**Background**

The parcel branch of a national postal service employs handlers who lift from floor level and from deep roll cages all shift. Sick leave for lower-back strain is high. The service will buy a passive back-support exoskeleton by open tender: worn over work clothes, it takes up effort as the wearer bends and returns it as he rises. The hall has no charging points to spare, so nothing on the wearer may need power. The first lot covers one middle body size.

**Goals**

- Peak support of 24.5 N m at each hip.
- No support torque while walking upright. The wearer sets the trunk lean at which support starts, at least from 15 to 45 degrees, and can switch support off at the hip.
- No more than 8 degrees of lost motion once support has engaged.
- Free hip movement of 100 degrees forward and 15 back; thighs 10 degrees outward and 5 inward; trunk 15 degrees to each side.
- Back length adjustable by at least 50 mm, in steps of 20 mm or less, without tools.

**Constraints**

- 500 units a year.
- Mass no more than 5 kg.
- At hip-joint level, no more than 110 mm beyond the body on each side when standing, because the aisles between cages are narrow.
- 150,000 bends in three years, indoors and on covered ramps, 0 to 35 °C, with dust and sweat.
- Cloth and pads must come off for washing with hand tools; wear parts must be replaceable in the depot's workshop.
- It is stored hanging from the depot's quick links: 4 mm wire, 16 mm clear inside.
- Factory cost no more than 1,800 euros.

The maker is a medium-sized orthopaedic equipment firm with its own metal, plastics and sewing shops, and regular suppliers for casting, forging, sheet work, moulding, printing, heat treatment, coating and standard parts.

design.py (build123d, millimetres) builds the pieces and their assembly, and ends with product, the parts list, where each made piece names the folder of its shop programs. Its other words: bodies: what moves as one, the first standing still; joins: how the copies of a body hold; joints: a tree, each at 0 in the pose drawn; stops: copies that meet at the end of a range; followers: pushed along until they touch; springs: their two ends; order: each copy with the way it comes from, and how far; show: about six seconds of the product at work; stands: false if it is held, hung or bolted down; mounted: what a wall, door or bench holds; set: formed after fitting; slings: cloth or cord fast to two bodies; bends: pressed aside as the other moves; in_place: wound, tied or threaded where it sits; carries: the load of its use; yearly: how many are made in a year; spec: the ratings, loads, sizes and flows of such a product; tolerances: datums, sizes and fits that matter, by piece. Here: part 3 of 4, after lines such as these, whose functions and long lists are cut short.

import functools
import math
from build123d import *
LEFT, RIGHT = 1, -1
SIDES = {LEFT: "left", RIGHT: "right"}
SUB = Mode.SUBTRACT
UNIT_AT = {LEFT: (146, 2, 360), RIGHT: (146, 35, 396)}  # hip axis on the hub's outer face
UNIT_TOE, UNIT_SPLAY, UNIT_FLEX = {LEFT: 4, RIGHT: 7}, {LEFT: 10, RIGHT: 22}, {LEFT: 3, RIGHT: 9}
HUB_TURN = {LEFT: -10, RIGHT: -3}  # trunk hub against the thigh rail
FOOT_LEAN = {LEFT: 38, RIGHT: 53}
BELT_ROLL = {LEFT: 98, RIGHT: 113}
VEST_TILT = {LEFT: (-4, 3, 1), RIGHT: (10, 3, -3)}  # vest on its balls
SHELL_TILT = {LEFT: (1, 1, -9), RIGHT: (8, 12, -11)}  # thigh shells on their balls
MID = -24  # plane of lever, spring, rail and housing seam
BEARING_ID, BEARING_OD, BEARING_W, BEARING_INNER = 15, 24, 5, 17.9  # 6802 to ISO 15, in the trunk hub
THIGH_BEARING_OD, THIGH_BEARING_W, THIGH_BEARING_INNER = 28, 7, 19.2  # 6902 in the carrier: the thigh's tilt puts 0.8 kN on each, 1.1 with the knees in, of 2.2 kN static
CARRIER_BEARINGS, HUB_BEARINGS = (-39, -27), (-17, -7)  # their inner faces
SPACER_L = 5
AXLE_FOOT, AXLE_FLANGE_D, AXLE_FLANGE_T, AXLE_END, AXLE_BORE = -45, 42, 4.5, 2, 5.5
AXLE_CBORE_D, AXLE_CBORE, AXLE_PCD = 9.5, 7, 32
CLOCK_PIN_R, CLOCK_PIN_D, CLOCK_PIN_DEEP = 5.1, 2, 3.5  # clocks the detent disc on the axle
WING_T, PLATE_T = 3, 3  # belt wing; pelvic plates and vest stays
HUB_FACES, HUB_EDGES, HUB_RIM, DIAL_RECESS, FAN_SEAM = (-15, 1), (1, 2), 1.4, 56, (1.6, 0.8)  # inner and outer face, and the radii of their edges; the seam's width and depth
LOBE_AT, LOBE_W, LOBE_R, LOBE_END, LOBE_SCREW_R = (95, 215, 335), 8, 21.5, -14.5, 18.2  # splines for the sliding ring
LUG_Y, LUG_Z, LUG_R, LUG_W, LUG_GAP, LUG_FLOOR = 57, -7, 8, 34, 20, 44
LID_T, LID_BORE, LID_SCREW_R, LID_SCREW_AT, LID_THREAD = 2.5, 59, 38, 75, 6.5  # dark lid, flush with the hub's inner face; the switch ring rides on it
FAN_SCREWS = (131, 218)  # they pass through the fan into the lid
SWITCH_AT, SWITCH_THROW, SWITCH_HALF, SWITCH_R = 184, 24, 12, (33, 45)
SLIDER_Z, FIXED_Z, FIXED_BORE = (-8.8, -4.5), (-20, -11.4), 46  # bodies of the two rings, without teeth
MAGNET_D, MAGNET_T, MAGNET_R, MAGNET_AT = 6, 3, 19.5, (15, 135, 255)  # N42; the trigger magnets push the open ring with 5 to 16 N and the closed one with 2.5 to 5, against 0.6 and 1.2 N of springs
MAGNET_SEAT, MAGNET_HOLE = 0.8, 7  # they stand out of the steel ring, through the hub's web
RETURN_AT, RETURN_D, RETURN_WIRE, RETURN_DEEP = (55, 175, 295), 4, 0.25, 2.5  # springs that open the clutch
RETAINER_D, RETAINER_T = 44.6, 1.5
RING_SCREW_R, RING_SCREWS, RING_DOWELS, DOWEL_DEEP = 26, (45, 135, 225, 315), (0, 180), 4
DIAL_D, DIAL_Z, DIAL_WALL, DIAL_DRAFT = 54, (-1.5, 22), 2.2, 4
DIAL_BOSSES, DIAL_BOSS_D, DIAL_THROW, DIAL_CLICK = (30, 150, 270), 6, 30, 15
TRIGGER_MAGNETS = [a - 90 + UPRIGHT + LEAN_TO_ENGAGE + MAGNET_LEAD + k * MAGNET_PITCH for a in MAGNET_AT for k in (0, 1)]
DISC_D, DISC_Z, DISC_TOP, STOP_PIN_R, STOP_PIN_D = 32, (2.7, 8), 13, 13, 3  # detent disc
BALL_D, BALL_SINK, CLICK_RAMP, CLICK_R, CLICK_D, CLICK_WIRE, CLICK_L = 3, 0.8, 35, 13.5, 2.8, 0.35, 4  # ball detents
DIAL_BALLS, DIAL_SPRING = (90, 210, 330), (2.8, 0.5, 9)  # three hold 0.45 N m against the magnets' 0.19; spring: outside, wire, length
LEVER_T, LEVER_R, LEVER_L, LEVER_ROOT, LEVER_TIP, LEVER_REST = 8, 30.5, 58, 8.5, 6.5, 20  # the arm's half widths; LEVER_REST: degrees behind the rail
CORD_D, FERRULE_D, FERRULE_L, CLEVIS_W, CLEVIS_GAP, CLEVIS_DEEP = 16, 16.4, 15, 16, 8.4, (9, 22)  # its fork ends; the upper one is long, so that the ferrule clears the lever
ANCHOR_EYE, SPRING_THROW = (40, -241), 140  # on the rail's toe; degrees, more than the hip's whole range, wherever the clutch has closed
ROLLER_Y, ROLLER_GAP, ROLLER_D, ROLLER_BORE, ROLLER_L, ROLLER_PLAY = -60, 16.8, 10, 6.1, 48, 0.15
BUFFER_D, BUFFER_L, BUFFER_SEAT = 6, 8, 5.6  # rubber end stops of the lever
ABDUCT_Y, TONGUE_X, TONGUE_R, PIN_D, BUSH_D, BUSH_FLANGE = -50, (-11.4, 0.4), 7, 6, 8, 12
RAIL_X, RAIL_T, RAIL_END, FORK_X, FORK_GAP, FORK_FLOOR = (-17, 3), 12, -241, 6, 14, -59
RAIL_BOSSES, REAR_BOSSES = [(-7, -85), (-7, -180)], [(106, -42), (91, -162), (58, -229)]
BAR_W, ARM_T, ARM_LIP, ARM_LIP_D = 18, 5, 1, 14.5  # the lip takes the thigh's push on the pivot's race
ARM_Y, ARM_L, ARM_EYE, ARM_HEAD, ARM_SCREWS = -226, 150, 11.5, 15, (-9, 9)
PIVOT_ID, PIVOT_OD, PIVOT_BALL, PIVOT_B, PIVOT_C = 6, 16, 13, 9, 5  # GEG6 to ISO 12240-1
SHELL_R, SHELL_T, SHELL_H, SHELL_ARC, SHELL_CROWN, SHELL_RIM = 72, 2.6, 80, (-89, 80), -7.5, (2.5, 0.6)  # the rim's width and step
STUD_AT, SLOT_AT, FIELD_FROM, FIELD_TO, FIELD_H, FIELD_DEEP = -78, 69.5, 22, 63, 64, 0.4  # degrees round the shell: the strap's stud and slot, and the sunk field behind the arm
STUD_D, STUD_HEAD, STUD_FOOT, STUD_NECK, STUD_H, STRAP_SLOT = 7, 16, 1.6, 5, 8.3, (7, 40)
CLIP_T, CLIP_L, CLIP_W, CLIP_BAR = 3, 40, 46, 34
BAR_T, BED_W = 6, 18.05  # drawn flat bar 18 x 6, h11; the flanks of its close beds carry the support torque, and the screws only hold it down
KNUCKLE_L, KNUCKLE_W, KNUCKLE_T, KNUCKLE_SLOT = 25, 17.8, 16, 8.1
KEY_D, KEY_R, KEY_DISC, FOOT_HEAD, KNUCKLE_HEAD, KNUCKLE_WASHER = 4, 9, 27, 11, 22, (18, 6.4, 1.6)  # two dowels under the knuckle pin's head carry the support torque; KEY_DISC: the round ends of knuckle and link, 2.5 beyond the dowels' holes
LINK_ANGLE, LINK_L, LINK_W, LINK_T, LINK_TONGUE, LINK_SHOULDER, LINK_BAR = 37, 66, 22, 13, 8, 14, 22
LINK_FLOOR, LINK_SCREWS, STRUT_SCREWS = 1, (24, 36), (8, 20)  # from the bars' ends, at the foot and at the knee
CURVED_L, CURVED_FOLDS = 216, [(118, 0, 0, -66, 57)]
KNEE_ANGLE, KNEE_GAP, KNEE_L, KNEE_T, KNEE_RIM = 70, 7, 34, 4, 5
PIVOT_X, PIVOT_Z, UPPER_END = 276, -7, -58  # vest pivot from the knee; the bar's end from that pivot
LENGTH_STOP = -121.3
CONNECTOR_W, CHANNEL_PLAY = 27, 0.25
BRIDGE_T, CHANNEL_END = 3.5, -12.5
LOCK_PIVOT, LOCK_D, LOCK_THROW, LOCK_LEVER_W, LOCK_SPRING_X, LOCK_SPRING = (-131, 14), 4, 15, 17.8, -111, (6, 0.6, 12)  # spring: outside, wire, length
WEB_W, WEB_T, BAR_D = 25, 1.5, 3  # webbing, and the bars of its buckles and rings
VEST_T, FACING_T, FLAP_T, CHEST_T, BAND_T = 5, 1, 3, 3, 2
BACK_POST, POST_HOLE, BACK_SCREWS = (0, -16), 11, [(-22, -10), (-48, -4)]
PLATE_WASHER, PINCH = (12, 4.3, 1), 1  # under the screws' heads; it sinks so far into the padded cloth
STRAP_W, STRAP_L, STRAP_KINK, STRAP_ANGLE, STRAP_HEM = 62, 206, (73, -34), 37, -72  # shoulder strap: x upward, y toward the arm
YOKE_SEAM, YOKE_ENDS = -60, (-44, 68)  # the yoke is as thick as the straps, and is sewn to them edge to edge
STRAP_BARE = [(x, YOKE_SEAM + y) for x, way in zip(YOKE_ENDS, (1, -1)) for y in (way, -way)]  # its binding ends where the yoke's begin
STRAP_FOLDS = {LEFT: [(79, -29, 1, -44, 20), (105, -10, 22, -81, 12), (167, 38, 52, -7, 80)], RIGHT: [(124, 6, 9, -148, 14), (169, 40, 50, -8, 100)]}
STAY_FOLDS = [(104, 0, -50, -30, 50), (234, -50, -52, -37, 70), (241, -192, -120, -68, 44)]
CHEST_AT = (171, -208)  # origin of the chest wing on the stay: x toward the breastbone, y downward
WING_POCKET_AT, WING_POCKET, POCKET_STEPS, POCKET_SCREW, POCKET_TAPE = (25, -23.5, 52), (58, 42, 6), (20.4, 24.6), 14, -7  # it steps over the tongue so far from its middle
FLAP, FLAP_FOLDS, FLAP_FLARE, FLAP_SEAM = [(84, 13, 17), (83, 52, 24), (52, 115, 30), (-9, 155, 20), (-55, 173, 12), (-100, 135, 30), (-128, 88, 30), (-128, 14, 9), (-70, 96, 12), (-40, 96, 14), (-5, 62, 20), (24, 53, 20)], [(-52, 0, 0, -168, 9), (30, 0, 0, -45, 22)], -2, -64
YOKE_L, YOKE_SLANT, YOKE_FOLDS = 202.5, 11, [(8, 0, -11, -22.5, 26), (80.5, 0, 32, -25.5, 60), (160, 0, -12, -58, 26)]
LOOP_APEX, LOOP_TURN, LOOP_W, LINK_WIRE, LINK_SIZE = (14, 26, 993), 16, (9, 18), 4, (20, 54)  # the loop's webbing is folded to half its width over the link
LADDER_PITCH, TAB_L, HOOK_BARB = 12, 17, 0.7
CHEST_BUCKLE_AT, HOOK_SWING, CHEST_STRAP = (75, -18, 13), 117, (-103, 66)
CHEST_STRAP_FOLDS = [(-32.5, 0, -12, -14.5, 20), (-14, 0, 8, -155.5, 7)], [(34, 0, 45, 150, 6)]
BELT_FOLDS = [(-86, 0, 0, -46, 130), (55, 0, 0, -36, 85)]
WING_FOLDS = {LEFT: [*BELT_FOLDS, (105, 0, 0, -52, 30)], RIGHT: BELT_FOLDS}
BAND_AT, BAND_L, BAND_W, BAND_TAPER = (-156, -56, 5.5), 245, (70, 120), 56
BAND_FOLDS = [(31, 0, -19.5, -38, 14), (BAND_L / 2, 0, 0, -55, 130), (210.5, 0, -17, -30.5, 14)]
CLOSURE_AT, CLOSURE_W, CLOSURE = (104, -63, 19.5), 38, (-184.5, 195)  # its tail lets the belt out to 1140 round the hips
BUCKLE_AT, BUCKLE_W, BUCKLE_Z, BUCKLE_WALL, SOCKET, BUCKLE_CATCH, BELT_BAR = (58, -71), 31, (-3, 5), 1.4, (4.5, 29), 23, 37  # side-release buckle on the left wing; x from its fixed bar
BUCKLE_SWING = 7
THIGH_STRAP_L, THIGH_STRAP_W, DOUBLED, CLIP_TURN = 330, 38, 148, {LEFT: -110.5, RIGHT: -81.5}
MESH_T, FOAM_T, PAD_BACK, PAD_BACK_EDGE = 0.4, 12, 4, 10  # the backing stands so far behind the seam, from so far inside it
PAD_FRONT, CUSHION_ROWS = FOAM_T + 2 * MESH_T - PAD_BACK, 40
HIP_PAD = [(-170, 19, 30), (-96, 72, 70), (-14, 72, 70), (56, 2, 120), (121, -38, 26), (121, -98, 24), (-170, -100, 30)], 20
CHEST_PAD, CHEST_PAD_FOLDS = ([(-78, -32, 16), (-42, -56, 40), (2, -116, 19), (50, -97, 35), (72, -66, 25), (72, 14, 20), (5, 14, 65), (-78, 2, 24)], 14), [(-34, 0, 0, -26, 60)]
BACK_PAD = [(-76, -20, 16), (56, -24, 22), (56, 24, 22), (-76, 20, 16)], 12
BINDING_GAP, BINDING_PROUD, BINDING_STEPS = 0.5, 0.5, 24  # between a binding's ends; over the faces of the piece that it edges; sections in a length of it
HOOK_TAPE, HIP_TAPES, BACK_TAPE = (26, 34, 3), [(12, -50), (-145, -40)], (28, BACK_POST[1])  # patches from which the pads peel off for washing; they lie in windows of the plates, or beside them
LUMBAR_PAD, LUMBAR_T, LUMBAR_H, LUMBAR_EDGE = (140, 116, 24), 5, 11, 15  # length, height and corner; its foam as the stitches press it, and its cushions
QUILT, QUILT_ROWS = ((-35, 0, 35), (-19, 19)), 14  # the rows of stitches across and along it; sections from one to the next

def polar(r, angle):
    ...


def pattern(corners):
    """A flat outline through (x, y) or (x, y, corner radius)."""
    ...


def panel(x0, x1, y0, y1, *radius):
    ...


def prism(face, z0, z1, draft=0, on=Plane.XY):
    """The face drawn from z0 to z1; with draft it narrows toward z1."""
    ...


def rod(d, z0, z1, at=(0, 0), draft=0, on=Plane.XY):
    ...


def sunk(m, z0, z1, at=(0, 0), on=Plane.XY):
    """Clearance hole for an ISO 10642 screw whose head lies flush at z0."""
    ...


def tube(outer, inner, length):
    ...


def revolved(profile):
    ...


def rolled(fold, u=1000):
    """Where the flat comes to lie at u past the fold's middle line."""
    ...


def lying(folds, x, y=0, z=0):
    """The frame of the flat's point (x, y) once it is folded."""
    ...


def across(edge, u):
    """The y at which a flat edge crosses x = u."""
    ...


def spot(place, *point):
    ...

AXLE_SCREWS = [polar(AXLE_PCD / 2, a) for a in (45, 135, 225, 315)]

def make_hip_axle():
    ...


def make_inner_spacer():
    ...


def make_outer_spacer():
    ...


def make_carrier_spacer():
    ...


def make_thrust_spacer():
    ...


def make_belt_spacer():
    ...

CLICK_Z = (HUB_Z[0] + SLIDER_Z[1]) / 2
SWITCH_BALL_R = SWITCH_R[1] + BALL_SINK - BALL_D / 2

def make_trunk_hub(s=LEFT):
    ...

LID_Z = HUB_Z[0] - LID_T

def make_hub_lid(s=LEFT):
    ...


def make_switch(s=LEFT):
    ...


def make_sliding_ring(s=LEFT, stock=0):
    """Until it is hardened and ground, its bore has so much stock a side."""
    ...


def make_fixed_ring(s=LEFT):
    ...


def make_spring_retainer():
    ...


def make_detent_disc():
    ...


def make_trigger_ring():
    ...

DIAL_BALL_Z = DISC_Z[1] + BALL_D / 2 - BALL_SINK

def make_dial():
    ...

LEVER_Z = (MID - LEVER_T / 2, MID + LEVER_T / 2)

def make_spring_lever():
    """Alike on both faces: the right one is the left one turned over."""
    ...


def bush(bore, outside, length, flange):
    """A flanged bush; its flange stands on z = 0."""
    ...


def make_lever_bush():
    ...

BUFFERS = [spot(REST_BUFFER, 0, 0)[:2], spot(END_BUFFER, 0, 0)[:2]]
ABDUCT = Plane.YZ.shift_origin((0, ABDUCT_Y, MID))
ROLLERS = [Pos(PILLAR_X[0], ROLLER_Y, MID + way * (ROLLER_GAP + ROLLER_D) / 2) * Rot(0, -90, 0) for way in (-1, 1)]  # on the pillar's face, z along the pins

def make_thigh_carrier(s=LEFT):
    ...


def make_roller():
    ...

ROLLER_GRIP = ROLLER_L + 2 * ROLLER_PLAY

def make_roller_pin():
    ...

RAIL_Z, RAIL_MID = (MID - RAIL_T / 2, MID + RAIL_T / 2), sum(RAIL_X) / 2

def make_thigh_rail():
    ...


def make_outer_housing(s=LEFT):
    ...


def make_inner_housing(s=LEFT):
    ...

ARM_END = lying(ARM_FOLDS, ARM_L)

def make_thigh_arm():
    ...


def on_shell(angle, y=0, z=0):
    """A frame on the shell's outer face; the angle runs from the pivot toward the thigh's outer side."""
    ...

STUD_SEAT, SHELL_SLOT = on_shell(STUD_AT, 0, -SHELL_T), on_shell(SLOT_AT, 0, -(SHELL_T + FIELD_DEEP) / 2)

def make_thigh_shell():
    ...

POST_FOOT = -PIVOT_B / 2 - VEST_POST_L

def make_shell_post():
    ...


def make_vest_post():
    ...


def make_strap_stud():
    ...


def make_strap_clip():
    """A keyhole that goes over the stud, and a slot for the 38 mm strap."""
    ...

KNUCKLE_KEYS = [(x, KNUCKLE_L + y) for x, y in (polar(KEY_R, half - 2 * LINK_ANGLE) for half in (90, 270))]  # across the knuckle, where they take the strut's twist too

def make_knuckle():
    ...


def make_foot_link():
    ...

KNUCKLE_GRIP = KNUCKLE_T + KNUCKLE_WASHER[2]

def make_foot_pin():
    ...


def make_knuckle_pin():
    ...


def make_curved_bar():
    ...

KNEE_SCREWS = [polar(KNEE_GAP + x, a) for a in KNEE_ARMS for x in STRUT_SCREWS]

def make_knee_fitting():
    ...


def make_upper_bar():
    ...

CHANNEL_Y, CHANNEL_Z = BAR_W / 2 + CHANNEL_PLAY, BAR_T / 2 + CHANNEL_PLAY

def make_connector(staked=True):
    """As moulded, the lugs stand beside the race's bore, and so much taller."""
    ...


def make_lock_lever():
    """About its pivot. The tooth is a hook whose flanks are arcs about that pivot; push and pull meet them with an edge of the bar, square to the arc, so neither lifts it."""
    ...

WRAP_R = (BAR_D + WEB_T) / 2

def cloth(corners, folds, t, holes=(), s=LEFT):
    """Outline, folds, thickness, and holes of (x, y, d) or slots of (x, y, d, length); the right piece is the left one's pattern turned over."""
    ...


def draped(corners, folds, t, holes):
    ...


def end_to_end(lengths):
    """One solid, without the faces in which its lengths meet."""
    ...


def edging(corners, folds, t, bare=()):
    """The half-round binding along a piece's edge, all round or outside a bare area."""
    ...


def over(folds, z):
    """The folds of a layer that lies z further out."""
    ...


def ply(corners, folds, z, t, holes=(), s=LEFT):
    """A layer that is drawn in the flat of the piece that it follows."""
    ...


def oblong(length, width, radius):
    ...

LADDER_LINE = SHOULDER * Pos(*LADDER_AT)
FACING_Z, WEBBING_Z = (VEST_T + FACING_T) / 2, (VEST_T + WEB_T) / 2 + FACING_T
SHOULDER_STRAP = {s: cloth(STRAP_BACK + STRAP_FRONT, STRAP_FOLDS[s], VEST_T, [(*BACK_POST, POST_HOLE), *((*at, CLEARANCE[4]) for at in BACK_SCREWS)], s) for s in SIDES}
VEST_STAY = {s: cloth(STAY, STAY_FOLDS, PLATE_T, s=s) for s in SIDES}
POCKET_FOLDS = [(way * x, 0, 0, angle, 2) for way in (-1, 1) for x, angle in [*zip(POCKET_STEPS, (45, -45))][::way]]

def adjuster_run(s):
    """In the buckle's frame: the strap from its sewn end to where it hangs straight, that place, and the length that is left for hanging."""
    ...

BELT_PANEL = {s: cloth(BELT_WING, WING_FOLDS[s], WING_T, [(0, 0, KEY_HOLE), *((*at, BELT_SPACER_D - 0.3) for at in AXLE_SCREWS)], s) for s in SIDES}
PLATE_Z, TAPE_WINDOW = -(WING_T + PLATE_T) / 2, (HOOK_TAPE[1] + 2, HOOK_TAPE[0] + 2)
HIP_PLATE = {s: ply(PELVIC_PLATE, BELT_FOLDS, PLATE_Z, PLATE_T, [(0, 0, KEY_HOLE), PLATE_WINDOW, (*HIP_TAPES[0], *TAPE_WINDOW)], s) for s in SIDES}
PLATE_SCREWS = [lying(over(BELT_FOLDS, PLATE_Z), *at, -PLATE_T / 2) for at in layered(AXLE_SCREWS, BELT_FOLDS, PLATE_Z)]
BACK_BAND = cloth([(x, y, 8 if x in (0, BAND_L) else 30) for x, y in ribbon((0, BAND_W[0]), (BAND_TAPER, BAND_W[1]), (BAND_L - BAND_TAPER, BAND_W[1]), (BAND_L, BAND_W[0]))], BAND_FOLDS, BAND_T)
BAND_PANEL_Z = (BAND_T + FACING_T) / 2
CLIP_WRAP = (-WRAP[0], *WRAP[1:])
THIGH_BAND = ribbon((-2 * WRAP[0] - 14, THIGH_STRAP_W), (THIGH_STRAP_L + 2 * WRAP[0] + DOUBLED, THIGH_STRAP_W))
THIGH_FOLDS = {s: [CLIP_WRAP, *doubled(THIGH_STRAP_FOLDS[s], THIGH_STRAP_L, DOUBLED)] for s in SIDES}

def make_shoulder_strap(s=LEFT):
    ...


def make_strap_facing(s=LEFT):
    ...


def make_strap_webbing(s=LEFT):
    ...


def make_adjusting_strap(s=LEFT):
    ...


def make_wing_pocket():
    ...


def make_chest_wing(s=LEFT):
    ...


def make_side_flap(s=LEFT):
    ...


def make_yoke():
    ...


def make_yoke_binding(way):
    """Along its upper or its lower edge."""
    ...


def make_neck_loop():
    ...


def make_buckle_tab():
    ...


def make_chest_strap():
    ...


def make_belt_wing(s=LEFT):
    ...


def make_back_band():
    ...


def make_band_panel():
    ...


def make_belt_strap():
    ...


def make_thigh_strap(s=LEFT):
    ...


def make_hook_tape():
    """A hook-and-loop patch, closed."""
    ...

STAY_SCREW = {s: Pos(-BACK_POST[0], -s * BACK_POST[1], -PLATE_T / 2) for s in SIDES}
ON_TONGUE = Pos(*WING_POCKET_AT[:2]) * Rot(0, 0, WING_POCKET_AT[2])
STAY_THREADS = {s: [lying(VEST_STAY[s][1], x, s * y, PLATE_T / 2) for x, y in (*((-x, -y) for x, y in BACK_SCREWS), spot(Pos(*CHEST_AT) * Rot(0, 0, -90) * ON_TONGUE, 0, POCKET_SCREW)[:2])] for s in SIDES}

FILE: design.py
def make_vest_stay(s=LEFT):
    with BuildPart() as stay:
        add(draped(*VEST_STAY[s]))
        add([STAY_SCREW[s] * sunk(4, 0, PLATE_T), *(at * rod(4, 0, -PLATE_T) for at in STAY_THREADS[s])], mode=SUB)
    return stay.part


def make_pelvic_plate(s=LEFT):
    with BuildPart() as plate:
        add(draped(*HIP_PLATE[s]))
        add([at * sunk(4, 0, PLATE_T) for at in PLATE_SCREWS], mode=SUB)
    return plate.part


def cushion_rows(corners, folds, high, edge, quilt=((), ()), under=0):
    """Curves across a cushion that rises from a seam round that outline, so far under its skin: a list for each length between its stitches. Toward the wearer high is negative, and a plain cover rises more steeply."""
    rim = pattern(corners).outer_wire()
    rim, steep, steps = rim.offset_2d(-under) if under else rim, 0.1 if high < 0 and not quilt[0] else 0.5, QUILT_ROWS if quilt[0] else CUSHION_ROWS
    top, stitched = (math.copysign(h - under, high) for h in (abs(high), LUMBAR_T + MESH_T))
    bits = [(bit, *sorted(((bit @ 0).X, (bit @ 1).X))) for bit in rim.edges()]
    first, *_, last = ends = [min(a for _, a, _ in bits) + 0.01, *quilt[0], max(b for *_, b in bits) - 0.01]

    def row_at(x):
        near, far = sorted(across(bit, x) for bit, a, b in bits if a <= x < b)
        swell = (1 - (1 - min(abs(min(x - first, last - x)) / (edge - under), 1)) ** 2) ** (0.5 + steep)
        crest = swell * (stitched + (top - stitched) * math.prod(1 - (1 - min(abs(x - seam) / edge, 1)) ** 2 for seam in quilt[0]))
        seams, row = [(near, 0), *((y, swell * stitched) for y in quilt[1]), (far, 0)], []
        for (a, za), (b, zb) in zip(seams, seams[1:]):
            rise = min(edge - under, 0.45 * (b - a))
            row += [Edge.make_bezier((0, a, za), (0, a + (0.5 if a > near else steep) * rise, crest), (0, a + rise, crest)), Edge.make_line((0, a + rise, crest), (0, b - rise, crest)),
                    Edge.make_bezier((0, b - rise, crest), (0, b - (0.5 if b < far else steep) * rise, crest), (0, b, zb))]
        return [lying(folds, 0).inverse() * lying(folds, x) * bit for bit in row]
    return [[row_at(a + (b - a) * math.sin(math.pi / 2 * k / steps) ** 2) for k in range(steps + 1)] for a, b in zip(ends, ends[1:])]


def make_cushion(*cover):
    lengths = [[Wire([*a, Edge.make_line(a[-1] @ 1, b[-1] @ 1), *b[::-1], Edge.make_line(b[0] @ 0, a[0] @ 0)]) for a, b in zip(*rows)] for rows in zip(cushion_rows(*cover), cushion_rows(*cover, under=MESH_T))]
    with BuildPart() as skin:
        add(end_to_end([Solid.make_loft(sections) for sections in lengths]))
    return skin.part


def make_foam(*core):
    return draped(*core)


def shrunk(corners, by):
    """An outline that lies so far inside another."""
    points, inner = [Vector(*c[:2]) for c in corners], []
    sense = math.copysign(1, sum(a.cross(b).Z for a, b in zip(points, points[1:] + points[:1])))
    for a, b, c, (*_, radius) in zip(points[-1:] + points, points, points[1:] + points[:1], corners):
        m, n = (Vector(0, 0, sense).cross(side.normalized()) for side in (b - a, c - b))
        inner.append((*tuple(b + (m + n) * by / (1 + m.dot(n)))[:2], radius - by))
    return inner


def pad(corners, edge, folds=(), s=LEFT):
    """Its cover, backing and foam."""
    return *((*cloth(corners, folds, MESH_T, s=s)[:2], *size) for size in ((-PAD_FRONT, edge), (PAD_BACK, PAD_BACK_EDGE))), ply(shrunk(corners, edge), folds, FOAM_Z, FOAM_T, s=s)


def inside(folds, z):
    """Where a layer's flat lies in the frame of a cushion."""
    return lying(folds, 0).inverse() * Pos(0, 0, z)


FOAM_Z, HIP_PAD_Z = (PAD_BACK - PAD_FRONT) / 2, -WING_T / 2 - PLATE_T - PAD_BACK
HIP_PAD_FOLDS, LUMBAR_FOLDS = {s: over(WING_FOLDS[s], HIP_PAD_Z) for s in SIDES}, [(0, 0, 0, BAND_FOLDS[1][3], BAND_FOLDS[1][4] - BAND_T / 2)]
HIP_PADS, CHEST_PADS, BACK_PADS = {s: pad(*HIP_PAD, HIP_PAD_FOLDS[s], s) for s in SIDES}, {s: pad(*CHEST_PAD, CHEST_PAD_FOLDS, s) for s in SIDES}, pad(*BACK_PAD)
LUMBAR_COVER = oblong(*LUMBAR_PAD), LUMBAR_FOLDS, -LUMBAR_H, LUMBAR_EDGE, QUILT
LUMBAR_FOAM = ply(shrunk(oblong(*LUMBAR_PAD), LUMBAR_EDGE), LUMBAR_FOLDS, -LUMBAR_T / 2, LUMBAR_T)


def make_strap_binding(s=LEFT):
    return edging(*SHOULDER_STRAP[s][:2], VEST_T + 2 * BINDING_PROUD, [(x, s * y) for x, y in STRAP_BARE])


def make_belt_binding(s=LEFT):
    return edging(*BELT_PANEL[s][:2], WING_T + 2 * BINDING_PROUD)


def make_band_binding():
    return edging(*BACK_BAND[:2], BAND_T + 2 * BINDING_PROUD)


# ---------------------------------------------------------------- springs and bought parts

SPRING_EYES = [Vector(*ANCHOR_EYE, MID), Vector(*polar(LEVER_L, LEVER_REST - 90), MID)]
SPRING_WAY = (SPRING_EYES[1] - SPRING_EYES[0]).normalized()
SPRING_L, RETURN_L = (SPRING_EYES[1] - SPRING_EYES[0]).length, SLIDER_Z[0] + RETURN_DEEP - LOBE_END


def clevis(deep):
    """A fork end about its pin, with the ferrule that is swaged onto the cord."""
    with BuildPart(mode=Mode.PRIVATE) as end:
        add([rod(2 * LEVER_TIP, -CLEVIS_W / 2, CLEVIS_W / 2, on=Plane.YZ), prism(panel(-CLEVIS_W / 2, CLEVIS_W / 2, -LEVER_TIP, LEVER_TIP), 0, deep + 2)])
        add(prism(panel(-CLEVIS_GAP / 2, CLEVIS_GAP / 2, -20, 20), -20, deep), mode=SUB)
        add(rod(PIN_D + 0.05, -20, 20, on=Plane.YZ), mode=SUB)
        add(rod(FERRULE_D, deep, deep + FERRULE_L))
    return end.part


def make_main_spring():
    """The expander, from pin to pin. It is a wear part: its pins press out."""
    low, high = CLEVIS_DEEP
    with BuildPart() as expander:
        add(rod(CORD_D, low + FERRULE_L, SPRING_L - high - FERRULE_L))
        add([clevis(low), Pos(0, 0, SPRING_L) * Rot(180, 0, 0) * clevis(high)])
    return expander.part


def make_return_spring():
    return tube(RETURN_D, RETURN_D - 2 * RETURN_WIRE, RETURN_L)


def make_click_spring():
    return tube(CLICK_D, CLICK_D - 2 * CLICK_WIRE, CLICK_L)


def make_dial_spring():
    return tube(DIAL_SPRING[0], DIAL_SPRING[0] - 2 * DIAL_SPRING[1], DIAL_SPRING[2])


def make_lock_spring():
    return tube(LOCK_SPRING[0], LOCK_SPRING[0] - 2 * LOCK_SPRING[1], LOCK_SPRING[2])


def hexagon(flats):
    return pattern([polar(flats / math.sqrt(3), a) for a in range(0, 360, 60)])


@functools.cache
def make_screw(kind, d, length):
    """ISO 10642 countersunk, ISO 7380 button head, ISO 4762 cap head, or a pan-head screw for plastics."""
    r = d / 2
    head, key = {"sunk": ([(1.12 * d, 0), (r, -0.62 * d)], 0.625 * d), "button": ([(0.4 * d, 0.55 * d), (0.72 * d, 0.4 * d), (0.95 * d, 0.1 * d), (0.95 * d, 0), (r, 0)], 0.625 * d),
                 "cap": ([(0.75 * d + 0.5, d), (0.75 * d + 0.5, 0), (r, 0)], 0.8 * d), "tapping": ([(1.8, 2.4), (2.75, 1.4), (2.75, 0), (r, 0)], 2)}[kind]
    top = head[0][1]
    with BuildPart() as screw:
        add(revolved([(0, top), *head, (r, 0.1 * d - length), (0.4 * d, -length), (0, -length)]))
        add(prism(hexagon(key), top, top - 0.4 * d), mode=SUB)
    return screw.part


def make_lock_nut():
    """ISO 10511 M4."""
    with BuildPart() as nut:
        add([prism(hexagon(7), 0, 3.2), rod(6.8, 3.2, 5)])
        add(rod(4, 0, 5), mode=SUB)
    return nut.part


def make_dowel(d, length):
    return revolved([(0, 0), (0.4 * d, 0), (d / 2, 0.15 * d), (d / 2, length - 0.15 * d), (0.4 * d, length), (0, length)])


def make_disc(d, height):
    return revolved([(0, 0), (d / 2, 0), (d / 2, height), (0, height)])


def make_ball():
    with BuildPart() as ball:
        Sphere(BALL_D / 2)
    return ball.part


def make_bearing_inner(inner=BEARING_INNER, width=BEARING_W):
    return tube(inner, BEARING_ID, width)


def make_bearing_outer(outside=BEARING_OD, inner=BEARING_INNER, width=BEARING_W):
    return tube(outside, inner + 0.5, width)


def make_bush(length):
    return revolved(bush(PIN_D, BUSH_D, length, BUSH_FLANGE))


def make_circlip():
    """DIN 471 6 x 0.7 in its groove."""
    with BuildPart() as ring:
        with BuildSketch():
            with Locations((0, 0.26)):
                Circle(3.9)
            with Locations((-1.95, -3.6), (1.95, -3.6)):
                RectangleRounded(2.4, 3.4, 0.8)
            Circle(2.85, mode=SUB)
            with Locations((0, -4)):
                Rectangle(1.5, 4, mode=SUB)
            with Locations((-1.95, -3.9), (1.95, -3.9)):
                Circle(0.6, mode=SUB)
        extrude(amount=0.7)
    return ring.part


def make_pivot_ball():
    with BuildPart() as ball:
        Sphere(PIVOT_BALL / 2)
        Cylinder(PIVOT_BALL, PIVOT_B, mode=Mode.INTERSECT)
        Cylinder(PIVOT_ID / 2, PIVOT_B, mode=SUB)
    return ball.part


def make_pivot_race():
    with BuildPart() as race:
        Cylinder(PIVOT_OD / 2, PIVOT_C)
        Sphere(PIVOT_BALL / 2 + 0.03, mode=SUB)
    return race.part


def make_ladder_buckle():
    """For 25 mm webbing."""
    inside, rail = WEB_W / 2 + 0.5, pattern([(-4, -3, 2), (20, -3, 3), (30, 3, 1), (30, 5.2, 1), (19, 5.2, 3), (14, 3, 3), (-4, 3, 2)])
    with BuildPart() as buckle:
        add([prism(rail, way * inside, way * (inside + 3), on=Plane.XZ) for way in (-1, 1)])
        add([rod(BAR_D, -inside, inside, (x, 0), on=Plane.XZ) for x in (0, LADDER_PITCH)])
        add(prism(pattern([(21, -inside), (28, -inside), (34, -6, 5), (34, 6, 5), (28, inside), (21, inside)]), 3.2, 5.2))
    return buckle.part


def make_hook_buckle():
    """A steel G-hook with an adjuster: its prong slips into the tab's sewn eye, and swivels there."""
    inside, half = WEB_W / 2 + 0.5, BAR_D / 2
    end = LADDER_PITCH + half + 2 * WEB_T + 0.5
    with BuildPart() as hook:
        add(prism(panel(-half - HOOK_BARB, end + BAR_D, -inside - BAR_D, inside + BAR_D, 2), -half, half))
        add(prism(panel(-BAR_D, end, -inside, inside), -10, 10), mode=SUB)
        add(prism(panel(half + HOOK_BARB, LADDER_PITCH - BAR_D, 0, WEB_W), -10, 10), mode=SUB)  # its mouth, with a barb that keeps the eye on
        add([rod(BAR_D, -inside, inside, (x, 0), on=Plane.XZ) for x in (0, LADDER_PITCH)])
    return hook.part

def make_buckle_socket():
    """Side-release buckle for 25 mm webbing; the tab's eye goes round its bar."""
    half, (low, high), (back, mouth) = BUCKLE_W / 2, BUCKLE_Z, SOCKET
    with BuildPart() as socket:
        add(prism(panel(-BAR_D, mouth, -half, half, 2.5), low, high))
        add(prism(panel(-2 * BAR_D, back, -WEB_W / 2 - 0.5, WEB_W / 2 + 0.5), low, high), mode=SUB)
        add(rod(BAR_D, -half + 1, half - 1, on=Plane.XZ))
        add([prism(panel(x0, x1, -y, y), low + BUCKLE_WALL, high - BUCKLE_WALL) for x0, x1, y in ((back + 2, mouth, half - 2.5), (back + 3, BUCKLE_CATCH, half))], mode=SUB)
        add([rod(12, low, high, ((back + 3 + BUCKLE_CATCH) / 2, way * (half + 2))) for way in (-1, 1)], mode=SUB)  # bays for the fingers
    return socket.part


def make_buckle_plug():
    half, (low, high), (back, mouth) = BUCKLE_W / 2, BUCKLE_Z, SOCKET
    prong = [(mouth + 1, half - 5.5), (mouth + 1, half - 2.7), (BUCKLE_CATCH - 0.2, half - 2.7), (BUCKLE_CATCH - 0.2, half - 1), (back + 10, half - 1.5, 8), (back + 3, half - 7, 1), (back + 10, half - 5.5, 8)]
    with BuildPart() as plug:
        add(prism(panel(mouth + 0.1, BELT_BAR + 12, -half, half, 2.5), low, high))
        add(prism(panel(BELT_BAR - 4.5, BELT_BAR + 8, -WEB_W / 2 - 0.5, WEB_W / 2 + 0.5), low, high), mode=SUB)
        add(prism(panel(BELT_BAR, BELT_BAR + 12, -WEB_W / 2 - 0.5, WEB_W / 2 + 0.5), low, WRAP_R + WEB_T / 2), mode=SUB)
        add(rod(BAR_D, -half + 1, half - 1, (BELT_BAR, 0), on=Plane.XZ))
        add([prism(pattern([(x, way * y, *r) for x, y, *r in prong]), low + BUCKLE_WALL + 0.2, high - BUCKLE_WALL - 0.2) for way in (-1, 1)])
    return plug.part


def wire_ring(outline, d):
    path = pattern(outline).outer_wire()
    with BuildPart() as ring:
        with BuildSketch(Plane(path @ 0, z_dir=path % 0)):
            Circle(d / 2)
        sweep(path=path)
    return ring.part


def make_d_ring():
    half = WEB_W / 2 + BAR_D
    return wire_ring([(0, -half, 2.5), (21, -half, 14), (21, half, 14), (0, half, 2.5)], BAR_D)


def make_quick_link():
    half, long = LINK_SIZE[0] / 2, LINK_SIZE[1]
    with BuildPart() as link:
        add(wire_ring([(-half, 0, 6), (half, 0, 6), (half, long, 9), (-half, long, 9)], LINK_WIRE))
        add(Pos(half, 0) * prism(hexagon(7), -long / 2 - 9, -long / 2 + 9, on=Plane.XZ))
    return link.part


# ---------------------------------------------------------------- where the links lie

def world(s, place, across="x"):
    """A place laid out on the left, on its true side. On the right the piece is its own mirror image across that axis, or is handed."""
    if s == LEFT:
        return place
    plane = Plane(place)
    origin, x, z = (Vector(-v.X, v.Y, v.Z) for v in (plane.origin, plane.x_dir, plane.z_dir))
    return Location(Plane(origin, -x if across == "x" else x, -z if across == "z" else z))


OVER = Rot(180, 0, 0)
UNIT = {s: Pos(*UNIT_AT[s]) * Rot(0, 0, -UNIT_TOE[s]) * Rot(0, -UNIT_SPLAY[s], 0) * Rot(-UNIT_FLEX[s], 0, 0) * Plane.YZ.location for s in SIDES}
HUB = {s: UNIT[s] * Rot(0, 0, HUB_TURN[s]) for s in SIDES}
LEVER = {s: UNIT[s] * Rot(0, 0, LEVER_REST) for s in SIDES}
THIGH_ARM = {s: UNIT[s] * Pos(0, ARM_Y, RAIL_Z[0] - ARM_T / 2) * Rot(0, 0, 180) for s in SIDES}
ARM_PIVOT = {s: THIGH_ARM[s] * ARM_END * Pos(0, 0, (ARM_T - PIVOT_C) / 2 - ARM_LIP) * Rot(0, 0, 180) for s in SIDES}
SHELL = {s: ARM_PIVOT[s] * Rot(*SHELL_TILT[s]) for s in SIDES}
KNUCKLE = {s: HUB[s] * Pos(0, LUG_Y, LUG_Z) * Rot(FOOT_LEAN[s], 0, 0) for s in SIDES}
LINK = {s: KNUCKLE[s] * Pos(0, KNUCKLE_L) * Rot(0, 0, 90 - LINK_ANGLE) for s in SIDES}
CURVED = {s: LINK[s] * Pos(LINK_BAR, 0, LINK_FLOOR - BAR_T / 2) for s in SIDES}
KNEE = {s: CURVED[s] * lying(CURVED_FOLDS, CURVED_L + KNEE_GAP) * Rot(0, 0, KNEE_ANGLE / 2) for s in SIDES}
CONNECTOR = {s: KNEE[s] * Rot(0, 0, KNEE_ANGLE / 2) * Pos(PIVOT_X, 0) for s in SIDES}
VEST_PIVOT = {s: CONNECTOR[s] * Pos(0, 0, PIVOT_Z) for s in SIDES}
PELVIS = {s: UNIT[s] * Rot(0, 0, BELT_ROLL[s] - 90) for s in SIDES}
BELT_HUB = {s: PELVIS[s] * Rot(0, 0, 90) * Pos(0, 0, AXLE_FOOT - WING_T / 2) for s in SIDES}
BELT = {s: BELT_HUB[s] * lying(BELT_FOLDS, 0).inverse() for s in SIDES}
BAND = BELT[LEFT] * lying(BELT_FOLDS, *BAND_AT[:2], (WING_T + BAND_T) / 2) * Rot(0, 0, 180 + BAND_AT[2])
BELT_STRAP = BELT[RIGHT] * lying(BELT_FOLDS, *CLOSURE_AT[:2], (WING_T + WEB_T) / 2) * Rot(0, 0, CLOSURE_AT[2]) * Pos(-CLOSURE[0], 0)
BELT_TAB = BELT[LEFT] * lying(BELT_FOLDS, *BUCKLE_AT, (WING_T + WEB_T) / 2) * Pos(TAB_L / 2, 0, WRAP_R)
BELT_BUCKLE = BELT_TAB * Rot(0, BUCKLE_SWING, 0)
POST = {s: VEST_PIVOT[s] * Rot(*VEST_TILT[s]) for s in SIDES}
VEST = {s: POST[s] * Pos(-BACK_POST[0], -BACK_POST[1], POST_FOOT + VEST_T / 2) for s in SIDES}
HOOP = {s: VEST[s] * Pos(0, 0, -(VEST_T + PLATE_T) / 2) * Rot(0, 0, 180) for s in SIDES}
CHEST = {s: HOOP[s] * lying(STAY_FOLDS, *CHEST_AT, (CHEST_T + PLATE_T) / 2) * Rot(0, 0, -90) for s in SIDES}
POCKET_FACE = {s: CHEST[s] * ON_TONGUE * Pos(0, 0, -CHEST_T / 2 - PLATE_T - FACING_T) for s in SIDES}
SLEEVE = {s: VEST[s] * Pos(FLAP_SEAM, 0, (VEST_T + FLAP_T + BINDING_PROUD) / 2) * Rot(0, FLAP_FLARE, 0) * Pos(-FLAP_SEAM, 0) * Rot(0, 0, 90) * rolled(FLAP_FOLDS[0]).inverse() for s in SIDES}
LADDER = {s: VEST[s] * Pos(0, 0, WEBBING_Z) * lying(over(STRAP_FOLDS[s], WEBBING_Z), *spot(LADDER_LINE, 0, 0)[:2], WRAP_R) * Rot(0, 0, STRAP_ANGLE) for s in SIDES}
CHEST_CUSHION = {s: CHEST[s] * Pos(0, 0, -CHEST_T / 2 - PLATE_T - FACING_T - HOOK_TAPE[2] - PAD_BACK) for s in SIDES}
BACK_CUSHION = {s: VEST[s] * Pos(0, BACK_POST[1], -VEST_T / 2 - PLATE_T - PAD_BACK) for s in SIDES}
HIP_CUSHION = {s: BELT[s] * Pos(0, 0, HIP_PAD_Z) * lying(HIP_PAD_FOLDS[s], 0) for s in SIDES}
LUMBAR = BAND * lying(BAND_FOLDS, BAND_FOLDS[1][0], 0, -BAND_T / 2)
CHEST_BUCKLE = CHEST[LEFT] * Pos(*CHEST_BUCKLE_AT[:2], -(CHEST_T + WEB_T) / 2 - WRAP_R) * Rot(0, 0, CHEST_BUCKLE_AT[2])
HOOK = CHEST_BUCKLE * Rot(0, -HOOK_SWING, 0)
YOKE_ROOT = VEST[LEFT] * Pos(0, YOKE_SEAM) * Rot(0, 0, YOKE_SLANT - 90)
APEX = Pos(LOOP_APEX) * Rot(0, 0, 180 + LOOP_TURN)  # y along the link's wire
CLIP = {s: SHELL[s] * on_shell(STUD_AT, 0, (STUD_FOOT + STUD_NECK - CLIP_T) / 2) * Rot(0, 0, CLIP_TURN[s]) for s in SIDES}
THIGH_ROOT = {s: CLIP[s] * Pos(CLIP_BAR, 0, -WEB_T / 2) * lying([CLIP_WRAP], 0).inverse() for s in SIDES}
TAPES = {s: [THIGH_ROOT[s] * lying(THIGH_FOLDS[s], THIGH_BAND[1][0] - HOOK_TAPE[0] / 2, 0, WEB_T / 2), *(BELT[s] * lying(BELT_FOLDS, *at, -WING_T / 2) * OVER for at in HIP_TAPES),
             POCKET_FACE[s] * Pos(0, POCKET_TAPE) * Rot(0, 0, 90) * OVER, VEST[s] * Pos(*BACK_TAPE, -VEST_T / 2) * OVER] for s in SIDES}
SPRING = Plane(SPRING_EYES[0], (0, 0, 1), SPRING_WAY).location
SWITCH_CLICK = Rot(0, 0, SWITCH_AT) * Pos(SWITCH_BALL_R, 0, CLICK_Z) * Rot(0, -90, 0)
DIAL_CLICKS = [Pos(*polar(CLICK_R, a), DIAL_BALL_Z) for a in DIAL_BALLS]
FOOT_PIN = Pos(-LUG_W / 2, LUG_Y, LUG_Z) * Rot(0, 90, 0)
KNUCKLE_PIN = Pos(0, KNUCKLE_L, KNUCKLE_T / 2) * OVER
LOCK = Pos(LOCK_PIVOT[0], 0, LOCK_PIVOT[1])


def threaded(buckle, folds):
    """The place of a strap whose x = 0 meets the buckle's second bar."""
    return buckle * Pos(LADDER_PITCH, 0, -WRAP_R) * Rot(0, 0, 180) * lying(folds, 0).inverse()


D_RING = {s: LADDER[s] * adjuster_run(s)[1] * Pos(adjuster_run(s)[2], 0, WRAP_R) for s in SIDES}


def pair(links, piece, *places, across="x"):
    """Copies on a link of each side, the left ones first."""
    return [world(s, links[s] * place, across) * piece for s in SIDES for place in places or [Location()]]


def flipped(links, piece, z):
    """Copies of a piece that is the same on both sides of its plane at z."""
    return [world(s, links[s] * Pos(0, 0, z), "z") * Pos(0, 0, -z) * piece for s in SIDES]


def sewn_on(s, place, piece):
    return world(s, place, "y") * piece


if __name__ == "__main__":
    assembly = Compound(children=[
        sewn_on(LEFT, VEST[LEFT], make_shoulder_strap(LEFT)),  # Left shoulder strap-1
        sewn_on(RIGHT, VEST[RIGHT], make_shoulder_strap(RIGHT)),  # Right shoulder strap-1
        sewn_on(LEFT, VEST[LEFT], make_strap_binding(LEFT)),  # Left strap binding-1
        sewn_on(RIGHT, VEST[RIGHT], make_strap_binding(RIGHT)),  # Right strap binding-1
        sewn_on(LEFT, VEST[LEFT] * Pos(0, 0, FACING_Z), make_strap_facing(LEFT)),  # Left strap facing-1
        sewn_on(RIGHT, VEST[RIGHT] * Pos(0, 0, FACING_Z), make_strap_facing(RIGHT)),  # Right strap facing-1
        sewn_on(LEFT, VEST[LEFT] * Pos(0, 0, WEBBING_Z), make_strap_webbing(LEFT)),  # Left strap webbing-1
        sewn_on(RIGHT, VEST[RIGHT] * Pos(0, 0, WEBBING_Z), make_strap_webbing(RIGHT)),  # Right strap webbing-1
        sewn_on(LEFT, LADDER[LEFT], make_adjusting_strap(LEFT)),  # Left adjusting strap-1
        sewn_on(RIGHT, LADDER[RIGHT], make_adjusting_strap(RIGHT)),  # Right adjusting strap-1
        sewn_on(LEFT, HOOP[LEFT], make_vest_stay(LEFT)),  # Left vest stay-1
        sewn_on(RIGHT, HOOP[RIGHT], make_vest_stay(RIGHT)),  # Right vest stay-1
        sewn_on(LEFT, CHEST[LEFT], make_chest_wing(LEFT)),  # Left chest wing-1
        sewn_on(RIGHT, CHEST[RIGHT], make_chest_wing(RIGHT)),  # Right chest wing-1
        *[world(s, POCKET_FACE[s]) * inside(POCKET_FOLDS, FACING_T / 2) * make_wing_pocket() for s in SIDES],  # Wing pocket
        sewn_on(LEFT, CHEST_CUSHION[LEFT], make_cushion(*CHEST_PADS[LEFT][0])),  # Left chest pad cover-1
        sewn_on(RIGHT, CHEST_CUSHION[RIGHT], make_cushion(*CHEST_PADS[RIGHT][0])),  # Right chest pad cover-1
        sewn_on(LEFT, CHEST_CUSHION[LEFT], make_cushion(*CHEST_PADS[LEFT][1])),  # Left chest pad backing-1
        sewn_on(RIGHT, CHEST_CUSHION[RIGHT], make_cushion(*CHEST_PADS[RIGHT][1])),  # Right chest pad backing-1
        sewn_on(LEFT, CHEST_CUSHION[LEFT] * inside(CHEST_PAD_FOLDS, FOAM_Z), make_foam(*CHEST_PADS[LEFT][2])),  # Left chest pad foam-1
        sewn_on(RIGHT, CHEST_CUSHION[RIGHT] * inside(CHEST_PAD_FOLDS, FOAM_Z), make_foam(*CHEST_PADS[RIGHT][2])),  # Right chest pad foam-1
        *pair(BACK_CUSHION, make_cushion(*BACK_PADS[0]), across="y"),  # Back pad cover
        *pair(BACK_CUSHION, make_cushion(*BACK_PADS[1]), across="y"),  # Back pad backing
        *pair(BACK_CUSHION, make_foam(*BACK_PADS[2]), Pos(0, 0, FOAM_Z), across="y"),  # Back pad foam
        sewn_on(LEFT, SLEEVE[LEFT], make_side_flap(LEFT)),  # Left side flap-1
        sewn_on(RIGHT, SLEEVE[RIGHT], make_side_flap(RIGHT)),  # Right side flap-1
        YOKE_ROOT * make_yoke(),  # Yoke-1
        YOKE_ROOT * make_yoke_binding(1),  # Neck binding-1
        YOKE_ROOT * make_yoke_binding(-1),  # Yoke binding-1
        make_neck_loop(),  # Neck loop-1
        APEX * Plane.YZ.location * make_quick_link(),  # Quick link-1
        *pair(LADDER, make_ladder_buckle(), across="y"),  # Ladder buckle
        *pair(D_RING, make_d_ring(), across="y"),  # D-ring
        threaded(HOOK, CHEST_STRAP_FOLDS[0]) * make_chest_strap(),  # Chest strap-1
        HOOK * make_hook_buckle(),  # Hook buckle-1
        *[buckle * Pos(0, 0, -WRAP_R) * make_buckle_tab() for buckle in (CHEST_BUCKLE * OVER, BELT_TAB)],  # Buckle tab
        *pair(VEST, tube(*PLATE_WASHER), *[Pos(*at, VEST_T / 2 - PINCH) for at in BACK_SCREWS]),  # Plate washer
        *pair(VEST, make_screw("button", 4, 8), *[Pos(*at, VEST_T / 2 - PINCH + PLATE_WASHER[2]) for at in BACK_SCREWS]),  # Plate screw
        *pair(POCKET_FACE, tube(*PLATE_WASHER), Pos(0, POCKET_SCREW) * OVER),  # Pocket washer
        *pair(POCKET_FACE, make_screw("button", 4, 5), Pos(0, POCKET_SCREW, -PLATE_WASHER[2]) * OVER),  # Pocket screw
        *pair(POST, make_vest_post()),  # Vest post
        *pair(POST, make_screw("sunk", 4, 10), Pos(0, 0, POST_FOOT - PLATE_T) * OVER),  # Post screw
        *pair(POST, make_pivot_ball()),  # Vest pivot ball
        *pair(VEST_PIVOT, make_pivot_race()),  # Vest pivot race
        *pair(POST, make_screw("button", 4, 6), Pos(0, 0, PIVOT_B / 2)),  # Vest pivot screw
        *pair(CONNECTOR, make_connector(), across="y"),  # Connector
        *pair(CONNECTOR, make_lock_lever(), LOCK, across="y"),  # Lock lever
        *pair(CONNECTOR, make_lock_spring(), Pos(LOCK_SPRING_X, 0, CHANNEL_Z + BRIDGE_T)),  # Lock spring
        *pair(CONNECTOR, make_screw("button", 4, 30), LOCK * Rot(-90, 0, 0) * Pos(0, 0, CONNECTOR_W / 2 - 1.5)),  # Lock screw
        *pair(CONNECTOR, make_lock_nut(), LOCK * Rot(90, 0, 0) * Pos(0, 0, CONNECTOR_W / 2 - 1.5)),  # Lock nut
        *pair(CONNECTOR, make_upper_bar(), across="y"),  # Upper bar
        *pair(CONNECTOR, make_screw("cap", 3, 5), Pos(LENGTH_STOP, 0, -BAR_T / 2) * OVER),  # Stop screw
        *pair(KNEE, make_knee_fitting(), Pos(0, 0, BAR_T / 2)),  # Knee fitting
        *pair(KNEE, make_screw("sunk", 4, 10), *[Pos(*at, BAR_T / 2 + KNEE_T) for at in KNEE_SCREWS]),  # Knee screw
        *pair(CURVED, make_curved_bar(), across="y"),  # Curved bar
        *pair(LINK, make_foot_link(), across="y"),  # Foot link
        *pair(LINK, make_screw("sunk", 4, 12), *[Pos(LINK_BAR + x, 0, LINK_T / 2) for x in LINK_SCREWS]),  # Link screw
        *flipped(KNUCKLE, make_knuckle(), 0),  # Knuckle
        *pair(KNUCKLE, make_knuckle_pin(), KNUCKLE_PIN),  # Knuckle pin
        *pair(KNUCKLE, make_dowel(KEY_D, KNUCKLE_T), *[Pos(*at, -KNUCKLE_T / 2) for at in KNUCKLE_KEYS]),  # Knuckle dowel
        *pair(KNUCKLE, tube(*KNUCKLE_WASHER), KNUCKLE_PIN * Pos(0, 0, KNUCKLE_T)),  # Knuckle washer
        *pair(KNUCKLE, make_circlip(), KNUCKLE_PIN * Pos(0, 0, KNUCKLE_GRIP + 0.15)),  # Knuckle circlip
        *pair(KNUCKLE, make_bush(8), *[Rot(0, a, 0) * Pos(0, 0, KNUCKLE_W / 2) for a in (-90, 90)]),  # Foot bush
        *pair(HUB, make_foot_pin(), FOOT_PIN),  # Foot pin
        *pair(HUB, make_circlip(), FOOT_PIN * Pos(0, 0, LUG_W + 0.15)),  # Foot circlip
        world(LEFT, HUB[LEFT]) * make_trunk_hub(LEFT),  # Left trunk hub-1
        world(RIGHT, HUB[RIGHT]) * make_trunk_hub(RIGHT),  # Right trunk hub-1
        *pair(HUB, make_screw("sunk", 3, 16), *[Pos(*polar(LID_SCREW_R, a), HUB_FACES[1]) for a in FAN_SCREWS]),  # Cover screw
        world(LEFT, HUB[LEFT]) * make_hub_lid(LEFT),  # Left hub lid-1
        world(RIGHT, HUB[RIGHT]) * make_hub_lid(RIGHT),  # Right hub lid-1
        *pair(HUB, make_screw("sunk", 3, 8), Pos(*polar(LID_SCREW_R, LID_SCREW_AT), LID_Z) * OVER),  # Lid screw
        world(LEFT, HUB[LEFT]) * make_switch(LEFT),  # Left switch-1
        world(RIGHT, HUB[RIGHT]) * make_switch(RIGHT),  # Right switch-1
        *pair(HUB, make_ball(), SWITCH_CLICK),  # Switch ball
        *pair(HUB, make_click_spring(), SWITCH_CLICK * Pos(0, 0, BALL_D / 2)),  # Click spring
        world(LEFT, HUB[LEFT]) * make_sliding_ring(LEFT),  # Left sliding ring-1
        world(RIGHT, HUB[RIGHT]) * make_sliding_ring(RIGHT),  # Right sliding ring-1
        *pair(HUB, make_disc(MAGNET_D, MAGNET_T), *[Pos(*polar(MAGNET_R, a), SLIDER_Z[1] - MAGNET_SEAT) for a in MAGNET_AT]),  # Ring magnet
        *pair(HUB, make_return_spring(), *[Pos(*polar(MAGNET_R, a), LOBE_END) for a in RETURN_AT]),  # Return spring
        *pair(HUB, make_spring_retainer(), Rot(0, 0, LOBE_AT[0] - 90) * Pos(0, 0, LOBE_END - RETAINER_T)),  # Spring retainer
        *pair(HUB, make_screw("button", 3, 6), *[Pos(*polar(LOBE_SCREW_R, a), LOBE_END - RETAINER_T) * OVER for a in LOBE_AT]),  # Retainer screw
        *pair(UNIT, make_bearing_inner(), *[Pos(0, 0, z) for z in HUB_BEARINGS]),  # Bearing inner ring
        *pair(UNIT, make_bearing_outer(), *[Pos(0, 0, z) for z in HUB_BEARINGS]),  # Bearing outer ring
        *pair(UNIT, make_bearing_inner(THIGH_BEARING_INNER, THIGH_BEARING_W), *[Pos(0, 0, z) for z in CARRIER_BEARINGS]),  # Thigh bearing inner ring
        *pair(UNIT, make_bearing_outer(THIGH_BEARING_OD, THIGH_BEARING_INNER, THIGH_BEARING_W), *[Pos(0, 0, z) for z in CARRIER_BEARINGS]),  # Thigh bearing outer ring
        *pair(UNIT, make_inner_spacer(), *[Pos(0, 0, z - SPACER_L) for _, z in (CARRIER_BEARINGS, HUB_BEARINGS)]),  # Inner spacer
        *pair(UNIT, make_outer_spacer(), Pos(0, 0, HUB_BEARINGS[1] - SPACER_L)),  # Outer spacer
        *pair(UNIT, make_carrier_spacer(), Pos(0, 0, CARRIER_BEARINGS[1] - SPACER_L)),  # Carrier spacer
        *pair(UNIT, make_thrust_spacer()),  # Thrust spacer
        *pair(PELVIS, make_hip_axle()),  # Hip axle
        *pair(PELVIS, make_dowel(CLOCK_PIN_D, 6), Pos(0, CLOCK_PIN_R, AXLE_END - CLOCK_PIN_DEEP)),  # Clocking pin
        *pair(PELVIS, make_screw("cap", 5, 50), Pos(0, 0, AXLE_FOOT + AXLE_CBORE) * OVER),  # Axle bolt
        *pair(PELVIS, make_detent_disc()),  # Detent disc
        *pair(PELVIS, make_dowel(STOP_PIN_D, 8), Pos(0, -STOP_PIN_R, DISC_Z[1] - 8)),  # Dial stop pin
        *pair(PELVIS, make_dial()),  # Dial
        *pair(PELVIS, make_ball(), *DIAL_CLICKS),  # Dial ball
        *pair(PELVIS, make_dial_spring(), *[at * Pos(0, 0, BALL_D / 2) for at in DIAL_CLICKS]),  # Dial spring
        *pair(PELVIS, make_trigger_ring()),  # Trigger ring
        *pair(PELVIS, make_disc(MAGNET_D, MAGNET_T), *[Pos(*polar(MAGNET_R, a), DIAL_Z[0]) for a in TRIGGER_MAGNETS]),  # Trigger magnet
        *pair(PELVIS, make_screw("tapping", 2.9, 9.5), *[Pos(*polar(MAGNET_R, a), DIAL_Z[0] + 2.5) * OVER for a in DIAL_BOSSES]),  # Dial screw
        sewn_on(LEFT, BELT[LEFT], make_belt_wing(LEFT)),  # Left belt wing-1
        sewn_on(RIGHT, BELT[RIGHT], make_belt_wing(RIGHT)),  # Right belt wing-1
        sewn_on(LEFT, BELT[LEFT], make_belt_binding(LEFT)),  # Left belt binding-1
        sewn_on(RIGHT, BELT[RIGHT], make_belt_binding(RIGHT)),  # Right belt binding-1
        sewn_on(LEFT, HIP_CUSHION[LEFT], make_cushion(*HIP_PADS[LEFT][0])),  # Left hip pad cover-1
        sewn_on(RIGHT, HIP_CUSHION[RIGHT], make_cushion(*HIP_PADS[RIGHT][0])),  # Right hip pad cover-1
        sewn_on(LEFT, HIP_CUSHION[LEFT], make_cushion(*HIP_PADS[LEFT][1])),  # Left hip pad backing-1
        sewn_on(RIGHT, HIP_CUSHION[RIGHT], make_cushion(*HIP_PADS[RIGHT][1])),  # Right hip pad backing-1
        sewn_on(LEFT, HIP_CUSHION[LEFT] * inside(HIP_PAD_FOLDS[LEFT], FOAM_Z), make_foam(*HIP_PADS[LEFT][2])),  # Left hip pad foam-1
        sewn_on(RIGHT, HIP_CUSHION[RIGHT] * inside(HIP_PAD_FOLDS[RIGHT], FOAM_Z), make_foam(*HIP_PADS[RIGHT][2])),  # Right hip pad foam-1
        *pair(PELVIS, make_belt_spacer(), *[Pos(*at, AXLE_FOOT - WING_T) for at in AXLE_SCREWS]),  # Belt spacer
        sewn_on(LEFT, BELT[LEFT] * Pos(0, 0, PLATE_Z), make_pelvic_plate(LEFT)),  # Left pelvic plate-1
        sewn_on(RIGHT, BELT[RIGHT] * Pos(0, 0, PLATE_Z), make_pelvic_plate(RIGHT)),  # Right pelvic plate-1
        *pair(PELVIS, make_screw("sunk", 4, 10), *[Pos(*at, AXLE_FOOT - WING_T - PLATE_T) * OVER for at in AXLE_SCREWS]),  # Pelvic screw
        BAND * make_back_band(),  # Back band-1
        BAND * Pos(0, 0, BAND_PANEL_Z) * make_band_panel(),  # Band panel-1
        BAND * make_band_binding(),  # Band binding-1
        LUMBAR * make_cushion(*LUMBAR_COVER),  # Lumbar pad cover-1
        LUMBAR * inside(LUMBAR_FOLDS, -LUMBAR_T / 2) * make_foam(*LUMBAR_FOAM),  # Lumbar pad foam-1
        sewn_on(RIGHT, BELT_STRAP, make_belt_strap()),  # Belt strap-1
        BELT_BUCKLE * make_buckle_socket(),  # Buckle socket-1
        BELT_BUCKLE * make_buckle_plug(),  # Buckle plug-1
        world(LEFT, UNIT[LEFT]) * make_thigh_carrier(LEFT),  # Left thigh carrier-1
        world(RIGHT, UNIT[RIGHT]) * make_thigh_carrier(RIGHT),  # Right thigh carrier-1
        *pair(UNIT, make_disc(BUFFER_D, BUFFER_L), *[Pos(*at, LEVER_Z[0]) for at in BUFFERS]),  # Buffer
        *pair(UNIT, make_bush(4), *[Pos(x, ABDUCT_Y, MID) * Rot(0, a, 0) for x, a in zip(TONGUE_X, (-90, 90))]),  # Abduction bush
        *pair(UNIT, make_dowel(PIN_D, 22), ABDUCT.location * Pos(0, 0, RAIL_X[0] + 0.5)),  # Abduction pin
        *pair(UNIT, make_roller_pin(), *ROLLERS),  # Roller pin
        *pair(UNIT, make_roller(), *[at * Pos(0, 0, ROLLER_PLAY) for at in ROLLERS]),  # Roller
        *pair(UNIT, make_circlip(), *[at * Pos(0, 0, ROLLER_GRIP + 0.15) for at in ROLLERS]),  # Roller circlip
        *flipped(LEVER, make_spring_lever(), MID),  # Spring lever
        *pair(LEVER, make_lever_bush(), Pos(0, 0, LEVER_Z[0]) * OVER),  # Lever bush
        world(LEFT, LEVER[LEFT]) * make_fixed_ring(LEFT),  # Left fixed ring-1
        world(RIGHT, LEVER[RIGHT]) * make_fixed_ring(RIGHT),  # Right fixed ring-1

        *pair(LEVER, make_screw("sunk", 3, 12), *[Pos(*polar(RING_SCREW_R, a), LEVER_Z[0]) * OVER for a in RING_SCREWS]),  # Ring screw
        *pair(LEVER, make_dowel(3, 2 * DOWEL_DEEP), *[Pos(*polar(RING_SCREW_R, a), FIXED_Z[0] - DOWEL_DEEP) for a in RING_DOWELS]),  # Ring dowel
        *pair(UNIT, make_dowel(PIN_D, CLEVIS_W), *[Pos(at) * Pos(0, 0, -CLEVIS_W / 2) for at in SPRING_EYES]),  # Spring pin
        *pair(UNIT, make_main_spring(), SPRING, across="y"),  # Main spring
        *flipped(UNIT, make_thigh_rail(), MID),  # Thigh rail
        world(LEFT, UNIT[LEFT]) * make_outer_housing(LEFT),  # Left outer housing-1
        world(RIGHT, UNIT[RIGHT]) * make_outer_housing(RIGHT),  # Right outer housing-1
        world(LEFT, UNIT[LEFT]) * make_inner_housing(LEFT),  # Left inner housing-1
        world(RIGHT, UNIT[RIGHT]) * make_inner_housing(RIGHT),  # Right inner housing-1
        *pair(UNIT, make_screw("tapping", 2.9, 22), *[Pos(*at, RAIL_Z[0] - 2) * OVER for at in RAIL_BOSSES]),  # Rail screw
        *pair(UNIT, make_screw("tapping", 2.9, 13), *[Pos(*at, MID - 2) * OVER for at in REAR_BOSSES]),  # Housing screw
        *pair(THIGH_ARM, make_thigh_arm(), across="y"),  # Thigh arm
        *pair(THIGH_ARM, make_screw("sunk", 4, 16), *[Pos(-RAIL_MID, y, -ARM_T / 2) * OVER for y in ARM_SCREWS]),  # Arm screw
        *pair(ARM_PIVOT, make_pivot_race()),  # Shell pivot race
        *pair(SHELL, make_pivot_ball()),  # Shell pivot ball
        *pair(SHELL, make_shell_post()),  # Shell post
        *pair(SHELL, make_screw("button", 4, 5), Pos(0, 0, PIVOT_B / 2)),  # Shell pivot screw
        *pair(SHELL, make_thigh_shell(), across="y"),  # Thigh shell
        *pair(SHELL, make_screw("sunk", 4, 8), Pos(0, 0, SHELL_CROWN - SHELL_T - 0.15) * OVER),  # Shell screw
        *pair(SHELL, make_strap_stud(), on_shell(STUD_AT)),  # Strap stud
        *pair(SHELL, make_screw("sunk", 3, 10), STUD_SEAT * OVER),  # Stud screw
        *pair(CLIP, make_strap_clip(), across="y"),  # Strap clip
        sewn_on(LEFT, THIGH_ROOT[LEFT], make_thigh_strap(LEFT)),  # Left thigh strap-1
        sewn_on(RIGHT, THIGH_ROOT[RIGHT], make_thigh_strap(RIGHT)),  # Right thigh strap-1
        *[world(s, place) * make_hook_tape() for s in SIDES for place in TAPES[s]],  # Hook tape
    ])


# ---------------------------------------------------------------- product

CLOTH, MESH, PANEL, WEBBING = "#1c1c1e fabric", "#18181a fabric", "#3a3b3c fabric", "#232325 fabric"
DARK_METAL, BLACK_METAL, GREY_METAL, GREEN = "#3c3d40 anodised aluminium", "#202123 anodised aluminium", "#85878a anodised aluminium", "#9bcb3c"
ALLOY, SHEET, STAINLESS, WIRE = "aluminium 7075-T6", "aluminium 6061-T6", "stainless steel 303", "spring steel"
PAD_LAYERS = {"cover": ("fabric", MESH), "backing": ("fabric", MESH), "foam": ("foam", "#18181a foam")}
